We need our own yellow fibre raceway, starting with the straight section. It hangs above the cabinets in data centres and keeps optical patch cords away from copper and power. Cords are laid in from above. Lengths get sawn shorter on site. One person on a ladder has to be able to fit a length, or take it out later, without tools and without moving its neighbours, so nothing over 900 mm long or 2 kg. Plan on 50,000 lengths a year at a factory cost under €6 each.

It should hold 800 cords of 2 mm when half full, with nothing inside to snag or pinch them. A full load of cords is about 10 kg a metre for good, but people lean on these things, so it must take 85 kg a metre for a short time with a safety factor of 2. That's indoors, -5 to 55 °C. It must meet UL 94 V-0, and I don't want to earth it. Above the brackets we have a space 175 mm wide and 135 mm high, cover included.

It has to work with what's already there. The brackets are flat, 40 mm wide and 2.5 to 5 mm thick, in pairs 450 mm apart with 300 mm to the next pair. They slide a little along the steelwork, and each has two M6 holes 54 mm apart across the run. Crews carry M6 x 12 wing screws and M6 hammer nuts for slot 10: 19.5 x 9.8 x 6 mm, neck 2.5 mm high, two opposite corners rounded. Couplers and exits, which we'll draw afterwards, should go on with the same nuts, anywhere along the run. Our cover is 155 mm wide, 12 mm high and 3 mm thick. Its hooks are 132 mm apart, tip to tip, and catch about 5 mm below the trough's top edges.

## Design

## What the brackets and the ladder decide

The bracket pattern repeats every 450 + 300 = 750 mm, so each length can have a pair of its own. Lengths of a full 750 would leave no gap, and each grows about 2 mm between 20 and 55 °C, so a warm one would jam between its neighbours. I take 745, with 147.5 overhanging at each end. The next useful length, 1,500, breaks the 900 limit. With its own pair, a length can come out while its neighbours stay up, and the couplers only keep the ends in line.

Two loads matter:

- **Permanent:** 10 kg a metre of cords.
- **Short-term:** 85 kg a metre, which is 85 x 9.81 x 0.745 = 621 N, or about 320 N a bracket with its own weight.

## How deep the trough must be

Loose cords fill about half the space they lie in. So 800 cords of 3.14 mm² at half fill need 800 x 3.14 / 0.5 / 0.5 = 10,050 mm².

The cover largely sets the width, so depth is the free size. At a mean inside width of about 119, a trough 80 deep gives only about 9,500 mm². I take 100 deep, 114 wide at the floor and 125 at the top, which gives about 11,600 mm².

## Fixing anywhere, with nothing inside

The nuts must grip at any point along the run, even after sawing, and no screw may reach the cords.

| Layout | At the brief's limits | Result |
|---|---|---|
| Folded steel trough with punched holes | Fixes only at its holes; needs an earth bond; sawing leaves bare metal edges beside the cords | Out |
| Plastic duct with slotted walls | Cuts into the walls, which are the webs of the beam; adds a punching step | Out |
| Moulded plastic trough | Slots 745 long need cores as long, pulled from the ends | Out |
| Solid U with continuous T-slots outside | Fixes anywhere; the same section wherever it is sawn | Chosen |

There are four slots. Two open downward, 54 apart to match the bracket holes. Two open sideways for couplers and exits.

The side slots could sit at the foot of the walls or near the top. Low down, they would leave a tall 3 mm wall with only a bead to stiffen it. High up, they stiffen that edge and act as the beam's upper flange. They add about 260 mm² some 43 mm above the neutral axis, roughly a quarter of the section's bending stiffness. They start 13 below the top edge. The cover's skirt reaches 9 down, so 4 stays clear.

## A slot that takes the crew's nut

The nut goes in lengthwise, turns a quarter and is pulled onto the lips.

- **Mouth 10.5:** passes the 9.8 nut with 0.7 of play and stops the neck's square corners.
- **Pocket 21 x 6.5:** leaves 1.5 along the turned nut and 0.5 over its height. The nut's diagonal is 21.8, so it turns on its two rounded corners. The pocket's own corners are only R0.5, which leaves a flat seat 20 wide.
- **Lips 3 thick:** the neck is 2.5 high and stops 0.5 short of the bracket, so the screw squeezes the plastic and does not bottom on the neck.
- **Inner ribs 9 apart:** pass the M6 screw, yet stop the nut from being pushed too deep. Until it turns, they overlap the 9.8 nut by only 0.4 a side, on their rounded edges, so this stop needs a test with real nuts.

Through the thinnest bracket, an M6 x 12 screw reaches 9.5 into the slot. The floor's underside is at 14.5.

Hand tightening to 1 N m gives about 1 / (0.2 x 0.006) = 830 N. The nut bears on about 3.7 mm of flat lip at each end, so the pressure is 830 / (2 x 3.7 x 9.8) = 11 MPa, somewhat more because of its rounded corners. At the 8 N m such a nut takes in aluminium, the pressure would be about 90 MPa and would crush the lips. Wing screws suit both the material and the no-tools rule.

## An edge for the cover

The hooks are 132 apart, so the edges must be a little wider. A round bead of 5 mm along each wall makes the width 134.6, and each hook catches 1.3. The round shape is its own lead-in. The bead stands 2 mm outward and is flush inside, where the cords pass.

The walls lean out 3°, from 120 wide at the floor, to reach the hooks. Upright walls at the same top width would put the lower corners about 5 mm further out from the base rails, and the floor would have to carry the load further in at each bracket.

## The floor works harder than the beam

Between its brackets the length is a deep, short beam. Its peak moment is 0.834 x (450²/8 − 147.5²/2) = 12,000 N mm. On a section modulus of about 31,000 mm³, that is 0.4 MPa.

Across its width the floor is loaded harder. Taken as a strip 114 wide, resting on the walls:

- Moment: 0.834 x 114 / 8 = 11.9 N mm per mm of length
- Stress: 6 x 11.9 / 3.5² = 5.8 MPa

Rigid PVC yields at about 30 MPa at 55 °C, so the factor is about 5. Under cords alone the stress is about 0.7 MPa, which leaves creep little to work on.

At a bracket, the floor also carries the walls' load inward to the base rails. I estimate 5 MPa in the floor there and 6 MPa in the rail legs, still to be tested. That is with both walls sharing the load. When people lean on one edge, one wall can take it all, and these stresses at least double, to 10 and 12 MPa. The base rails' legs meet the floor with R2.

A 3 mm floor would also hold, at 7.9 MPa. I choose 3.5 because it is 1.6 times as stiff across the width.

The inside corners are R10, so a cord is not trapped in a sharp angle. Corners of the profile with no radius of their own are rounded to 0.8.

## One piece, one material, one pass

| Piece | Material | Process | What it asks of the shape |
|---|---|---|---|
| Channel | Rigid flame-retardant PVC, yellow right through | Extruded through a profile die, calibrated, cooled, sawn square | One open, symmetric section; walls of similar thickness; rounded corners; rail legs (2.5) and ribs (2) thinner than the wall (3), against sink marks |

Aluminium can be extruded with the same slots, but it conducts. In this section it would also weigh 1.59 x 2.7 / 1.4 = 3.1 kg. A flame-retardant polycarbonate blend would work, but it costs more per kilogram, and with 1.6 kg in every length the €6 aim decides for PVC.

At 50,000 a year, the die and calibrator are shared over enough lengths to pay. The same aim rules out drilling, painting and assembly. Colour in the compound also means that a site cut stays yellow.

## Bought parts and fitting order

The channel contains no bought parts. The brackets, wing screws, hammer nuts and cover are those already in use; the four spring washers are new and come in a bag with each length. On site:

1. Set two brackets, 147.5 from the ends of the length.
2. Saw the length if needed, and deburr it.
3. Start the screws, each with its spring washer, through the brackets into their nuts, with the nuts along the run.
4. Lay the channel over the nuts and push on the couplers.
5. Level it, push each screw up so that its nut clears the lips, and tighten by hand, checking that each nut has turned.
6. Add exits, lay the cords and press on the cover.

To remove a length, peel off the cover, lift out the cords, slide the couplers clear and undo four wing screws. It then lifts out by its side rails.

## Check against the brief

The model below has neither the spring washers nor the extra bracket for short cuts. The washers still have to be chosen, which holds up the release; the bracket holds up only the fitting of short cuts.

| Target | Verdict |
|---|---|
| Up to 900 mm and 2 kg | Met: 745 mm, 1.59 kg |
| 175 x 135 space with cover | Met: 158 wide, 118 high, 121 with the cover |
| 800 cords at half fill | Met: 11,600 / 2 x 0.5 / 3.14 = about 920 |
| Nothing to snag or pinch cords | Met along the length: smooth inside, R10 corners, no fastener in the cable space; the joints depend on the couplers, still to be drawn |
| 85 kg a metre, factor 2, up to 55 °C | Estimated factor of 5 at 55 °C with the load shared by both walls, but 30 / 12 = 2.5 at most with all of it on one; that case has to be calculated before release; to be tested at the brackets |
| 10 kg a metre for good | About 0.7 MPa in the floor; creep to be tested |
| -5 °C | Impact when cold to be tested |
| UL 94 V-0 | To be tested on the chosen compound |
| No earthing; yellow | Met by the material |
| Brackets and nuts | Met on sizes: slots 54 apart, nut play as above |
| Accessories anywhere; sawn on site | Met for accessories and, since a length in a run starts 147.5 before its first bracket, for cuts down to 147.5 + 450 + 20 = 617.5, say 620 mm: four full-length slots, one constant section; a cut length still needs two brackets under it. Not met below that, where it misses one bracket of its pair: it needs an extra bracket, and room for that on the steelwork has to be checked |
| Cover | Met on sizes, 1.3 of catch a side; snap force to be tested |
| Out without tools, neighbours in place | Met for the channel: 745 long on the 750 pattern, it leaves a gap of 5 mm, which is 5 − 2 = 3 mm when hot, or 2 if the saw cuts 1 mm long. The joints depend on the couplers, still to be drawn: they must cover that gap inside, so that it pinches no cord, and must also slide clear and be tightened by hand within the (175 − 158) / 2 = 8.5 mm beside each side rail, which takes a lower head than a wing screw's |
| 50,000 a year | Suits extrusion: 50,000 x 0.745 m = 37 km a year, about 620 hours on one line at 1 m a minute |
| Under €6 | Not costed, so compound, extrusion and washers must be quoted before release; served by PVC, one piece and no second operation beyond the saw; the bag of four spring washers adds to it |

The trade-offs I accept:

- **Hand-tight only.** The lips cannot take a spanner's torque, and plastic under a clamp relaxes. Grip after months in the warm needs a test. A length that works loose could tip when someone leans on its edge, so each wing screw gets a spring washer that follows the lips as they creep. Which washer does so at hand torque is still to be settled in that test. It adds four small parts a length and uses up some of the 7 mm that the screw reaches through a 5 mm bracket.
- **No quick release.** The four wing screws are the only hold on the brackets.
- **Uneven thickness.** The 3.5 floor cools more slowly than the 3 mm walls, so the calibrator must keep it flat.
- **This bracket spacing only.** The rating does not carry over to longer lengths on wider spans.
- **Slot gauge.** The fit depends on a few tenths of a millimetre, and a gauge for it has still to be made.

design.py (build123d, millimetres) builds the pieces and their assembly, and ends with product, the parts list, where each made piece names the folder of its shop programs. Its other words: bodies: what moves as one, the first standing still; order: each copy with the way it comes from, and how far; stands: false if it is held, hung or bolted down; mounted: what a wall, door or bench holds; carries: the load of its use; yearly: how many are made in a year; spec: the ratings, loads, sizes and flows of such a product; tools: tool points with their payload.

FILE: design.py
from math import cos, isclose, radians, sin, tan

from build123d import *


# Trough
LENGTH = 745  # sawn square at both ends; 5 under the brackets' 750 pattern, to lift out between warm neighbours
WIDTH = 120  # outside, at the floor
HEIGHT = 118  # over the base rails
WALL = 3
FLOOR = 3.5  # at a bracket it carries the walls in to the base rails
LEAN = 3  # degrees, each wall outward
CORNER_R = 10  # inside, where the cords lie
BEAD_D = 5  # along each top edge; the cover, 155 wide, snaps under the beads with inset hooks 132 apart
EDGE_R = 0.8  # on every corner of the profile that has no radius of its own

# Four T-slot rails for the standard M6 hammer nut of slot 10, 19.5 x 9.8 x 6 with a neck 2.5 high.
# It drops in anywhere and turns a quarter on its two round corners
MOUTH = 10.5  # the nut's neck turns in it, and its square corners stop there
SLOT = 21  # between the legs
LEG = 2.5  # thinner than the wall, against sink marks
LIP = 3  # thicker than the neck is high, so that the screw squeezes the lips
POCKET = 6.5  # for the nut, between lip and inner rib
SEAT_R = 0.5  # in the pocket's corners, clear of the nut's ends
RIB = 2  # keeps the nut near the mouth
RIB_GAP = 9  # passes the screw's tip but not the nut
ROOT_R = 2
OVER_SIDE_RAILS = 158
SIDE_RAIL_DROP = 13  # under the top edge: room for the cover's hook
BASE_RAIL_DEPTH = 14.5
BASE_RAIL_PITCH = 54

# Each length stands on two brackets of its own, 147.5 from its ends, so that the couplers carry nothing
RATED_KG_PER_M = 85  # short-term, up to 55 C; a full fill of cords is about 10

RAIL_W = SLOT + 2 * LEG
BEAD_Z = HEIGHT - BEAD_D / 2
WALL_TOP = BEAD_Z + BEAD_D / 2 * sin(radians(LEAN))  # where the inner face runs into the bead
SIDE_RAIL_Z = HEIGHT - SIDE_RAIL_DROP - RAIL_W / 2
ON_BASE = (Align.CENTER, Align.MIN)


def half_width(z, inset=0):
    """From the middle to a leaning wall at height z, inset from its outer face."""
    return WIDTH / 2 + (z - BASE_RAIL_DEPTH) * tan(radians(LEAN)) - inset / cos(radians(LEAN))


def trough_section(floor, inset):
    """The filled outline above the height floor, inset from the walls' outer faces."""
    low, high = half_width(floor, inset), half_width(WALL_TOP, inset)
    with BuildSketch() as trough:
        Polygon((-low, floor), (low, floor), (high, WALL_TOP), (-high, WALL_TOP), align=None)
        fillet(trough.vertices().group_by(Axis.Y)[0], CORNER_R + WALL - inset)
    return trough.sketch


def rail_section(depth):
    """One rail, with its face on the x axis; its legs end inside the wall or floor."""
    height = depth + WALL / 2
    with BuildSketch() as rail:
        Rectangle(RAIL_W, height, align=ON_BASE)
        Rectangle(MOUTH, LIP, align=ON_BASE, mode=Mode.SUBTRACT)
        Rectangle(RIB_GAP, height, align=ON_BASE, mode=Mode.SUBTRACT)
        with Locations((0, LIP)):  # pocket for the nut
            RectangleRounded(SLOT, POCKET, SEAT_R, align=ON_BASE, mode=Mode.SUBTRACT)
        with Locations((0, LIP + POCKET + RIB)):  # room for the screw's tip
            Rectangle(SLOT, height, align=ON_BASE, mode=Mode.SUBTRACT)
    return rail.sketch


def sharp_corners(section):
    """The vertices at which the outline turns without a radius."""
    edges = section.wire().order_edges()
    turns = [a @ 1 for a, b in zip(edges, edges[1:] + edges[:1]) if (a % 1).get_angle(b % 0) > 1]
    return [section.vertices().sort_by_distance(point)[0] for point in turns]


def make_section():
    """The profile that leaves the extrusion die: x across the channel, y up."""
    outside = trough_section(BASE_RAIL_DEPTH, 0)
    cable_space = trough_section(BASE_RAIL_DEPTH + FLOOR, WALL)
    base_rail = rail_section(BASE_RAIL_DEPTH)
    side_rail = rail_section(OVER_SIDE_RAILS / 2 - half_width(SIDE_RAIL_Z))
    with BuildSketch() as section:
        add(outside)
        add(cable_space, mode=Mode.SUBTRACT)
        with Locations((BASE_RAIL_PITCH / 2, 0)):
            add(base_rail)
        with Locations((OVER_SIDE_RAILS / 2, SIDE_RAIL_Z)):
            add(side_rail, rotation=90)
        with Locations((half_width(BEAD_Z, WALL - BEAD_D / 2), BEAD_Z)):
            Circle(BEAD_D / 2)
        mirror(about=Plane.YZ)
        fillet([v for v in sharp_corners(section) if isclose(v.Y, BASE_RAIL_DEPTH)], ROOT_R)
        fillet(sharp_corners(section), EDGE_R)
    return section.sketch


def make_channel():
    section = make_section()
    with BuildPart() as channel:
        with BuildSketch(Plane.YZ):
            add(section)
        extrude(amount=LENGTH)
    return channel.part


if __name__ == "__main__":
    assembly = Compound(children=[
        Location((0, 0, 0)) * make_channel(),  # Channel-1
    ])

product = {
    "name": "Fibre raceway, straight section",
    "yearly": 50000,
    "pieces": {"Channel": {"folder": "channel", "material": "PVC", "finish": "#fdcb1e plastic"}},
    "bodies": {"channel": ["Channel-1"]},
    "order": [{"put": ["Channel-1"]}],
    "carries": [{"on": ["Channel-1"], "newtons": round(RATED_KG_PER_M * 9.81 * LENGTH / 1000)}],
    "stands": False,
    "mounted": ["Channel-1"],  # held only at its two brackets, by a hammer nut in each base rail
    "spec": {
        "size": [LENGTH, OVER_SIDE_RAILS, HEIGHT],
        "grams": 1590,  # as drawn
        "use": "data centre, indoor",
        "celsius": [-5, 55],
        "mates": [["Channel-1", "T-slot 10 for hammer nuts"]],
        # It lifts out once cords, couplers and the brackets' wing screws are off; these are not its pieces
        "swap": {"pull": [0, 0, 1], "grip": "Channel-1", "tools": False},
    },
}
